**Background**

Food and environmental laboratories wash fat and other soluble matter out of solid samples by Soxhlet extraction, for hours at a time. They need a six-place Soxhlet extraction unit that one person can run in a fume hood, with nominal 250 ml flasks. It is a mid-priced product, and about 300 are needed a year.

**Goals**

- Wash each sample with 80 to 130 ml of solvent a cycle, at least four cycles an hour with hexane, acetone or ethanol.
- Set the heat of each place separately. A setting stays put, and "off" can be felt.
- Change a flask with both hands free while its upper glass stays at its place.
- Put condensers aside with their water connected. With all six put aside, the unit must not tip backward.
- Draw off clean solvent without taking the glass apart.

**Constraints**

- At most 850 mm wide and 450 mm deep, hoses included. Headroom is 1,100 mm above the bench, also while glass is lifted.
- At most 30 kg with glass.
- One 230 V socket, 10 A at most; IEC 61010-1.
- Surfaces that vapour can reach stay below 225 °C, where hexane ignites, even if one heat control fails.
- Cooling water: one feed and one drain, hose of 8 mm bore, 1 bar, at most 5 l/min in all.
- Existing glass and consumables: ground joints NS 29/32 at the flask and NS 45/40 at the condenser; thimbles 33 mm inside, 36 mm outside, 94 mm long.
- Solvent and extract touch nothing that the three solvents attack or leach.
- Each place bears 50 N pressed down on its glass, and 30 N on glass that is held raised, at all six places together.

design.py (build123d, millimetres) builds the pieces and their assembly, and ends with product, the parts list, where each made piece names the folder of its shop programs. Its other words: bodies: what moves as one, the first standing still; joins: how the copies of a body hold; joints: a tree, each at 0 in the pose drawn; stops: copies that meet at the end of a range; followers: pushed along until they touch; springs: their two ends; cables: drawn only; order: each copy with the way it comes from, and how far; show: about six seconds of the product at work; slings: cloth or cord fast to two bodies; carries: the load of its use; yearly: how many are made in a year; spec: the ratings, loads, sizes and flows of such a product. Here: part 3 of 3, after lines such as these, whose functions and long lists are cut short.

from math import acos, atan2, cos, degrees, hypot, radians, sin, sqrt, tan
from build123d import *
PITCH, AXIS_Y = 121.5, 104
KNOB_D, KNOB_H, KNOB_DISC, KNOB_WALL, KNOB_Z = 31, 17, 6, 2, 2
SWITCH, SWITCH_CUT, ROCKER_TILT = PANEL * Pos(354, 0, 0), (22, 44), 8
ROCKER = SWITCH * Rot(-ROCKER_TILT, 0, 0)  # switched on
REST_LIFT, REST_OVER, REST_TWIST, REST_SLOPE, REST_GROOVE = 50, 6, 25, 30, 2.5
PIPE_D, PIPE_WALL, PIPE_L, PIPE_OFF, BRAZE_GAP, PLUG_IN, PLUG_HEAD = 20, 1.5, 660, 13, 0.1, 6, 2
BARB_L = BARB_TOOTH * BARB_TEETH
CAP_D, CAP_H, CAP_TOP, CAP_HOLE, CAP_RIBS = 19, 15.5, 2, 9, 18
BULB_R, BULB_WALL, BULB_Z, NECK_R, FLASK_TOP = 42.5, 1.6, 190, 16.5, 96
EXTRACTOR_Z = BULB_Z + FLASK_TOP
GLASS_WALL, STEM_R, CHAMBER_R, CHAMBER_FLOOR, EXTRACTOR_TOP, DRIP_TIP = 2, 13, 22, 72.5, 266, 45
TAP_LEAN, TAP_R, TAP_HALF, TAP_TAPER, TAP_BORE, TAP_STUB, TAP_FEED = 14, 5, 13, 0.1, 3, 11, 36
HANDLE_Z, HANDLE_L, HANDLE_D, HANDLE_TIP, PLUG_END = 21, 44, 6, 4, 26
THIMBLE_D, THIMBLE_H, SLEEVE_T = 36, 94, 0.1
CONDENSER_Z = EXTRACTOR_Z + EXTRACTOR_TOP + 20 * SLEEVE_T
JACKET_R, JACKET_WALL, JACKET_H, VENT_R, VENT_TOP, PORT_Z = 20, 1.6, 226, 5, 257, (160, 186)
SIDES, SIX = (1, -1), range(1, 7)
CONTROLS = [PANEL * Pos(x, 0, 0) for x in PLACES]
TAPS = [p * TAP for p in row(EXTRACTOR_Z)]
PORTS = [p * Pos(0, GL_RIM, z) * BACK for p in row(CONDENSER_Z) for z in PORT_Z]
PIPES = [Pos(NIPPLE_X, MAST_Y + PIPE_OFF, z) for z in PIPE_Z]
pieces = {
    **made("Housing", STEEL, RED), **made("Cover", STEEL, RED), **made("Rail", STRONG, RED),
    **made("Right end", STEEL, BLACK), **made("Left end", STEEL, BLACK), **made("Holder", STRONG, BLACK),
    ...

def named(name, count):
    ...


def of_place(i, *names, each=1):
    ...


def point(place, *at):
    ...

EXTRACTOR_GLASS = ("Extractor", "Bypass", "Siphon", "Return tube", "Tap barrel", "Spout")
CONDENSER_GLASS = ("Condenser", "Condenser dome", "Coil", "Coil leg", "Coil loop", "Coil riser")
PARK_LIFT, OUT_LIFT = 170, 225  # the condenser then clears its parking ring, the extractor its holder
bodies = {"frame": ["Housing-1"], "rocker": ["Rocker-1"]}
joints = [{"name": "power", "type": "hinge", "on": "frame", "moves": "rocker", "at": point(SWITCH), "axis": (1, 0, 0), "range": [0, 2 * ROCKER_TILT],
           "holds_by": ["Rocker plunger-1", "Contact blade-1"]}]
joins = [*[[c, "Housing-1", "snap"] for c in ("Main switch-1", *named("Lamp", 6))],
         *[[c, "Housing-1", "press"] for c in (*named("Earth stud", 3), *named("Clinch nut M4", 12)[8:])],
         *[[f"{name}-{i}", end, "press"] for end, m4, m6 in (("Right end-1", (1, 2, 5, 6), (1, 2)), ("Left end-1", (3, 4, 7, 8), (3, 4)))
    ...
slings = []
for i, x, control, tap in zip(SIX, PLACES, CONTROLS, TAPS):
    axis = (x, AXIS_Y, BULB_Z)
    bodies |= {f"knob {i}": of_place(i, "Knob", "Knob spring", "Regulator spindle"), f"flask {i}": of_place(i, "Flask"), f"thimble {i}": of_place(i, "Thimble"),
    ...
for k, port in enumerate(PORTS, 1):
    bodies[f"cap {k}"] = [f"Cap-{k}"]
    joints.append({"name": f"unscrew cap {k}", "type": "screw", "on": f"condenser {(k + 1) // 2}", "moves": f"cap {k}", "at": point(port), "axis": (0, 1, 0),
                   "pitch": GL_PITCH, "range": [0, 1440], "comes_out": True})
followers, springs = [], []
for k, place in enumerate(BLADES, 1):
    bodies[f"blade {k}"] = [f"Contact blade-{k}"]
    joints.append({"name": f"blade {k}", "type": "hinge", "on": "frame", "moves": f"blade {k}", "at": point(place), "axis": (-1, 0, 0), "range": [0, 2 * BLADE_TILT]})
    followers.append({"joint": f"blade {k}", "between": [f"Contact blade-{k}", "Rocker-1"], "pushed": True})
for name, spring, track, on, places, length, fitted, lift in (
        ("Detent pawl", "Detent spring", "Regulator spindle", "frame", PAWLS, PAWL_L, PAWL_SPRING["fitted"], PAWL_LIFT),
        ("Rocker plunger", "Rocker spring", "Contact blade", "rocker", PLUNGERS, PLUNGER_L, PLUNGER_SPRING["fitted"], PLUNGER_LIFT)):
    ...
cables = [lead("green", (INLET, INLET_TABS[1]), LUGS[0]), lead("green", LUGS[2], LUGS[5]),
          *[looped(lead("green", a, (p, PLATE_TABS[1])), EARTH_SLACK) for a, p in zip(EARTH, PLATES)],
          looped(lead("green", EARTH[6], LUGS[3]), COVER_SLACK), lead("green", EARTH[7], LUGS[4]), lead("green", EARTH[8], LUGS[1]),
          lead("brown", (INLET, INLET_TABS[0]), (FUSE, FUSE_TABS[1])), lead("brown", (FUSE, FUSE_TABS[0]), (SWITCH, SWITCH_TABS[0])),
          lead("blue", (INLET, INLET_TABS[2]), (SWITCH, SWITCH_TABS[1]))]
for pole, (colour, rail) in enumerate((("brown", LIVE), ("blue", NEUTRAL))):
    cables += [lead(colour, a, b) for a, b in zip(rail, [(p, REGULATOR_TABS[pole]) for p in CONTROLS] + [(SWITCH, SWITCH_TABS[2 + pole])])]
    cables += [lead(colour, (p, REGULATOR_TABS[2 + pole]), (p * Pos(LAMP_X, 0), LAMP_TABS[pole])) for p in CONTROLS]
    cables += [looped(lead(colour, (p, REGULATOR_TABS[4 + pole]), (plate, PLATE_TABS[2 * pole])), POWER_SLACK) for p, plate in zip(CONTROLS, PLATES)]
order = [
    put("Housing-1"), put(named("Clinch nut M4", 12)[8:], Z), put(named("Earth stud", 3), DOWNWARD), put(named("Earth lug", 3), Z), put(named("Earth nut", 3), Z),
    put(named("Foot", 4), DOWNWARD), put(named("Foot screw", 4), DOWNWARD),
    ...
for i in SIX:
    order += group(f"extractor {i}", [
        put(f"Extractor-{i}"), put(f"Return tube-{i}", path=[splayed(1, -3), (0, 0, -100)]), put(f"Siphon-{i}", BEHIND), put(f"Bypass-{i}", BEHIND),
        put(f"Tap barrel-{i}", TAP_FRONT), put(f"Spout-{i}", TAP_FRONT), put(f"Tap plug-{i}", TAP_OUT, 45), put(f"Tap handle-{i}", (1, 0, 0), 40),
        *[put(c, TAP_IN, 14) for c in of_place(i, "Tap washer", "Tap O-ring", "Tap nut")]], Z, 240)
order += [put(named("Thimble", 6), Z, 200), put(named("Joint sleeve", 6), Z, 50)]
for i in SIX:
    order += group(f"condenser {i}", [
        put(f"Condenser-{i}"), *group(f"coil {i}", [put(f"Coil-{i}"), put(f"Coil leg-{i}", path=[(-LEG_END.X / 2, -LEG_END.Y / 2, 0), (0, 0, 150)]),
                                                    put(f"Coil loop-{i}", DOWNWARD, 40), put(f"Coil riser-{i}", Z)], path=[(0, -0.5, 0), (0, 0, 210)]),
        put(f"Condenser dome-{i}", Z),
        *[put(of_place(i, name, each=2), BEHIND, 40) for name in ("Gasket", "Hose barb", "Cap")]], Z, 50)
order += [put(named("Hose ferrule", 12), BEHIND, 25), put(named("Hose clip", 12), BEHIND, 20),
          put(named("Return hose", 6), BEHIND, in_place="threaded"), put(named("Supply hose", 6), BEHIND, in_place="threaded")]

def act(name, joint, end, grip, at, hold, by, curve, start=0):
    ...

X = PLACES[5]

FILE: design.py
acts = [
    act("screw cap", "unscrew cap 12", 0, "Cap-12", point(PORTS[11], CAP_D / 2, 0, -2), "Condenser-6", [["Cap-12", "Condenser-6"], ["Gasket-12", "Hose barb-12"]],
        [[1440, 10], [60, 15], [0, 400]], start=1440),
    act("screw cap off", "unscrew cap 1", 1440, "Cap-1", point(PORTS[0], CAP_D / 2, 0, -2), "Condenser-1", [["Cap-1", "Condenser-1"], ["Gasket-1", "Hose barb-1"]],
        [[0, 200], [60, 15], [1440, 10]]),
    act("ground joint, condenser", "lift condenser 6", PARK_LIFT, "Condenser-6", (X + JACKET_R, AXIS_Y, CONDENSER_Z + 25), "Extractor-6", [["Condenser-6", "Joint sleeve-6"]],
        [[0, 8], [1, 2.3], [PARK_LIFT, 2.8]]),
    act("lift the thimble with forceps", "lift thimble 6", 195, "Thimble-6", (X + THIMBLE_D / 2, AXIS_Y, EXTRACTOR_Z + CHAMBER_FLOOR + THIMBLE_H - 4), "Extractor-6", [], [[0, 0.05], [195, 0.05]]),
    act("ground joint, extractor", "raise extractor 6.slide", REST_LIFT + REST_OVER, "Extractor-6", (X + CHAMBER_R, AXIS_Y, EXTRACTOR_Z + 205), "Flask-6", [["Extractor-6", "Flask-6"]],
        [[0, 14], [1, 4.3], [REST_LIFT + REST_OVER, 4.8]]),
    act("twist the extractor over its rest", "raise extractor 6.turn", REST_TWIST, "Extractor-6", (X + CHAMBER_R, AXIS_Y, EXTRACTOR_Z + 205), "Housing-1", ["drag of the two hoses"],
        [[0, 5], [REST_TWIST, 20]]),
    act("tip the flask out", "tip flask 6", 45, "Flask-6", (X + NECK_R, AXIS_Y, BULB_Z + 55), "Housing-1", [["Flask-6", "Seat-6"]], [[0, 0.3], [45, 0.1]]),
    act("press the rocker", "power", 2 * ROCKER_TILT, "Rocker-1", point(ROCKER, 0, -12, 6.2), "Housing-1",
        [*named("Rocker spring", 2), *[of_place(k, "Rocker plunger", "Contact blade") for k in (1, 2)]],
        [[0, 5], [ROCKER_TILT - 2, 4.3], [ROCKER_TILT + 2, -0.4], [2 * ROCKER_TILT, -1.3]]),
    act("knob detent", "heat 6", 300, "Knob-6", point(CONTROLS[5], 5, 0, KNOB_Z + 12), "Housing-1", ["Detent spring-6", ["Detent pawl-6", "Regulator spindle-6"]],
        [[0, 70], [8, 120], [14, 30], [300, 30]]),
    act("open the tap", "drain 6", 90, "Tap handle-6", point(TAPS[5], HANDLE_L / 2 - 4, 0, HANDLE_Z), "Tap barrel-6", [["Tap plug-6", "Tap barrel-6"], ["Tap O-ring-6", "Tap washer-6"]],
        [[0, 210], [5, 170], [90, 170]]),
]

product = {
    "name": "Six-place Soxhlet extraction unit",
    "yearly": 300,
    "pieces": pieces,
    "bodies": bodies,
    "joins": joins,
    "joints": joints,
    "stops": [{"joint": "power", "at": at, "between": ["Rocker-1", "Main switch-1"]} for at in (0, 2 * ROCKER_TILT)],
    "followers": followers,
    "springs": springs,
    "slings": slings,
    "cables": cables,
    "order": order,
    "show": [{"light": True, "seconds": 0.5}, {"move": {f"heat {i}": 240 for i in SIX}, "seconds": 1.2}, {"move": {f"drain {i}": 90 for i in SIX}, "seconds": 0.8},
             {"move": {"lift condenser 6": 55}, "seconds": 0.8}, {"move": {"raise extractor 5.slide": REST_LIFT + REST_OVER}, "seconds": 0.8},
             {"move": {"raise extractor 5.turn": REST_TWIST}, "seconds": 0.6}, {"move": {"raise extractor 5.slide": REST_LIFT}, "seconds": 0.4},
             {"move": {"tip flask 5": 40}, "seconds": 0.9}],
    "carries": [{"on": named("Seat", 6), "newtons": 60}, {"on": named("Parking ring", 6), "newtons": 15}, {"on": named("Rest pad", 6), "newtons": 36}],
    "spec": {
        "size": [760, None, 810], "grams": 23000,
        "volts": 230, "watts": 2160, "hot": {c: 200 for c in named("Hotplate", 6) + named("Seat", 6)},  # the plate's thermostat and its overshoot; hexane ignites at 225
        "mates": [["Flask-1", "NS 29/32 socket"], ["Extractor-1", "NS 29/32 cone"], ["Extractor-1", "NS 45/40 socket"], ["Condenser-1", "NS 45/40 cone"],
                  ["Condenser-1", "GL14 neck"], ["Cap-1", "GL14 cap"]],
        "wetted": of_place(1, "Flask", *EXTRACTOR_GLASS, "Tap plug", "Joint sleeve", *CONDENSER_GLASS),
        "meets": ["water", "ethanol", "hexane", "acetone"], "range_c": [10, 150],
        "flows": [{"of": "water", "bar": 1, "in": point(PIPES[0], -PIPE_L / 2 - BARB_L, 0, 0), "out": point(PIPES[1], -PIPE_L / 2 - BARB_L, 0, 0), "bore": 3.5},
                  {"of": "solvent vapour", "bar": 0.01, "in": (X, AXIS_Y, BULB_Z), "out": (X, AXIS_Y, CONDENSER_Z + VENT_TOP - 3), "bore": 5},
                  {"of": "solvent", "bar": 0.01, "in": point(TAPS[5], 0, TAP_STUB, 0), "out": point(TAPS[5], 0, -TAP_STUB - 1, 0),
                   "open": {"drain 6": 90}, "shut": {"drain 6": 0}, "bore": 2.5}],
        "acts": acts,
    },
}
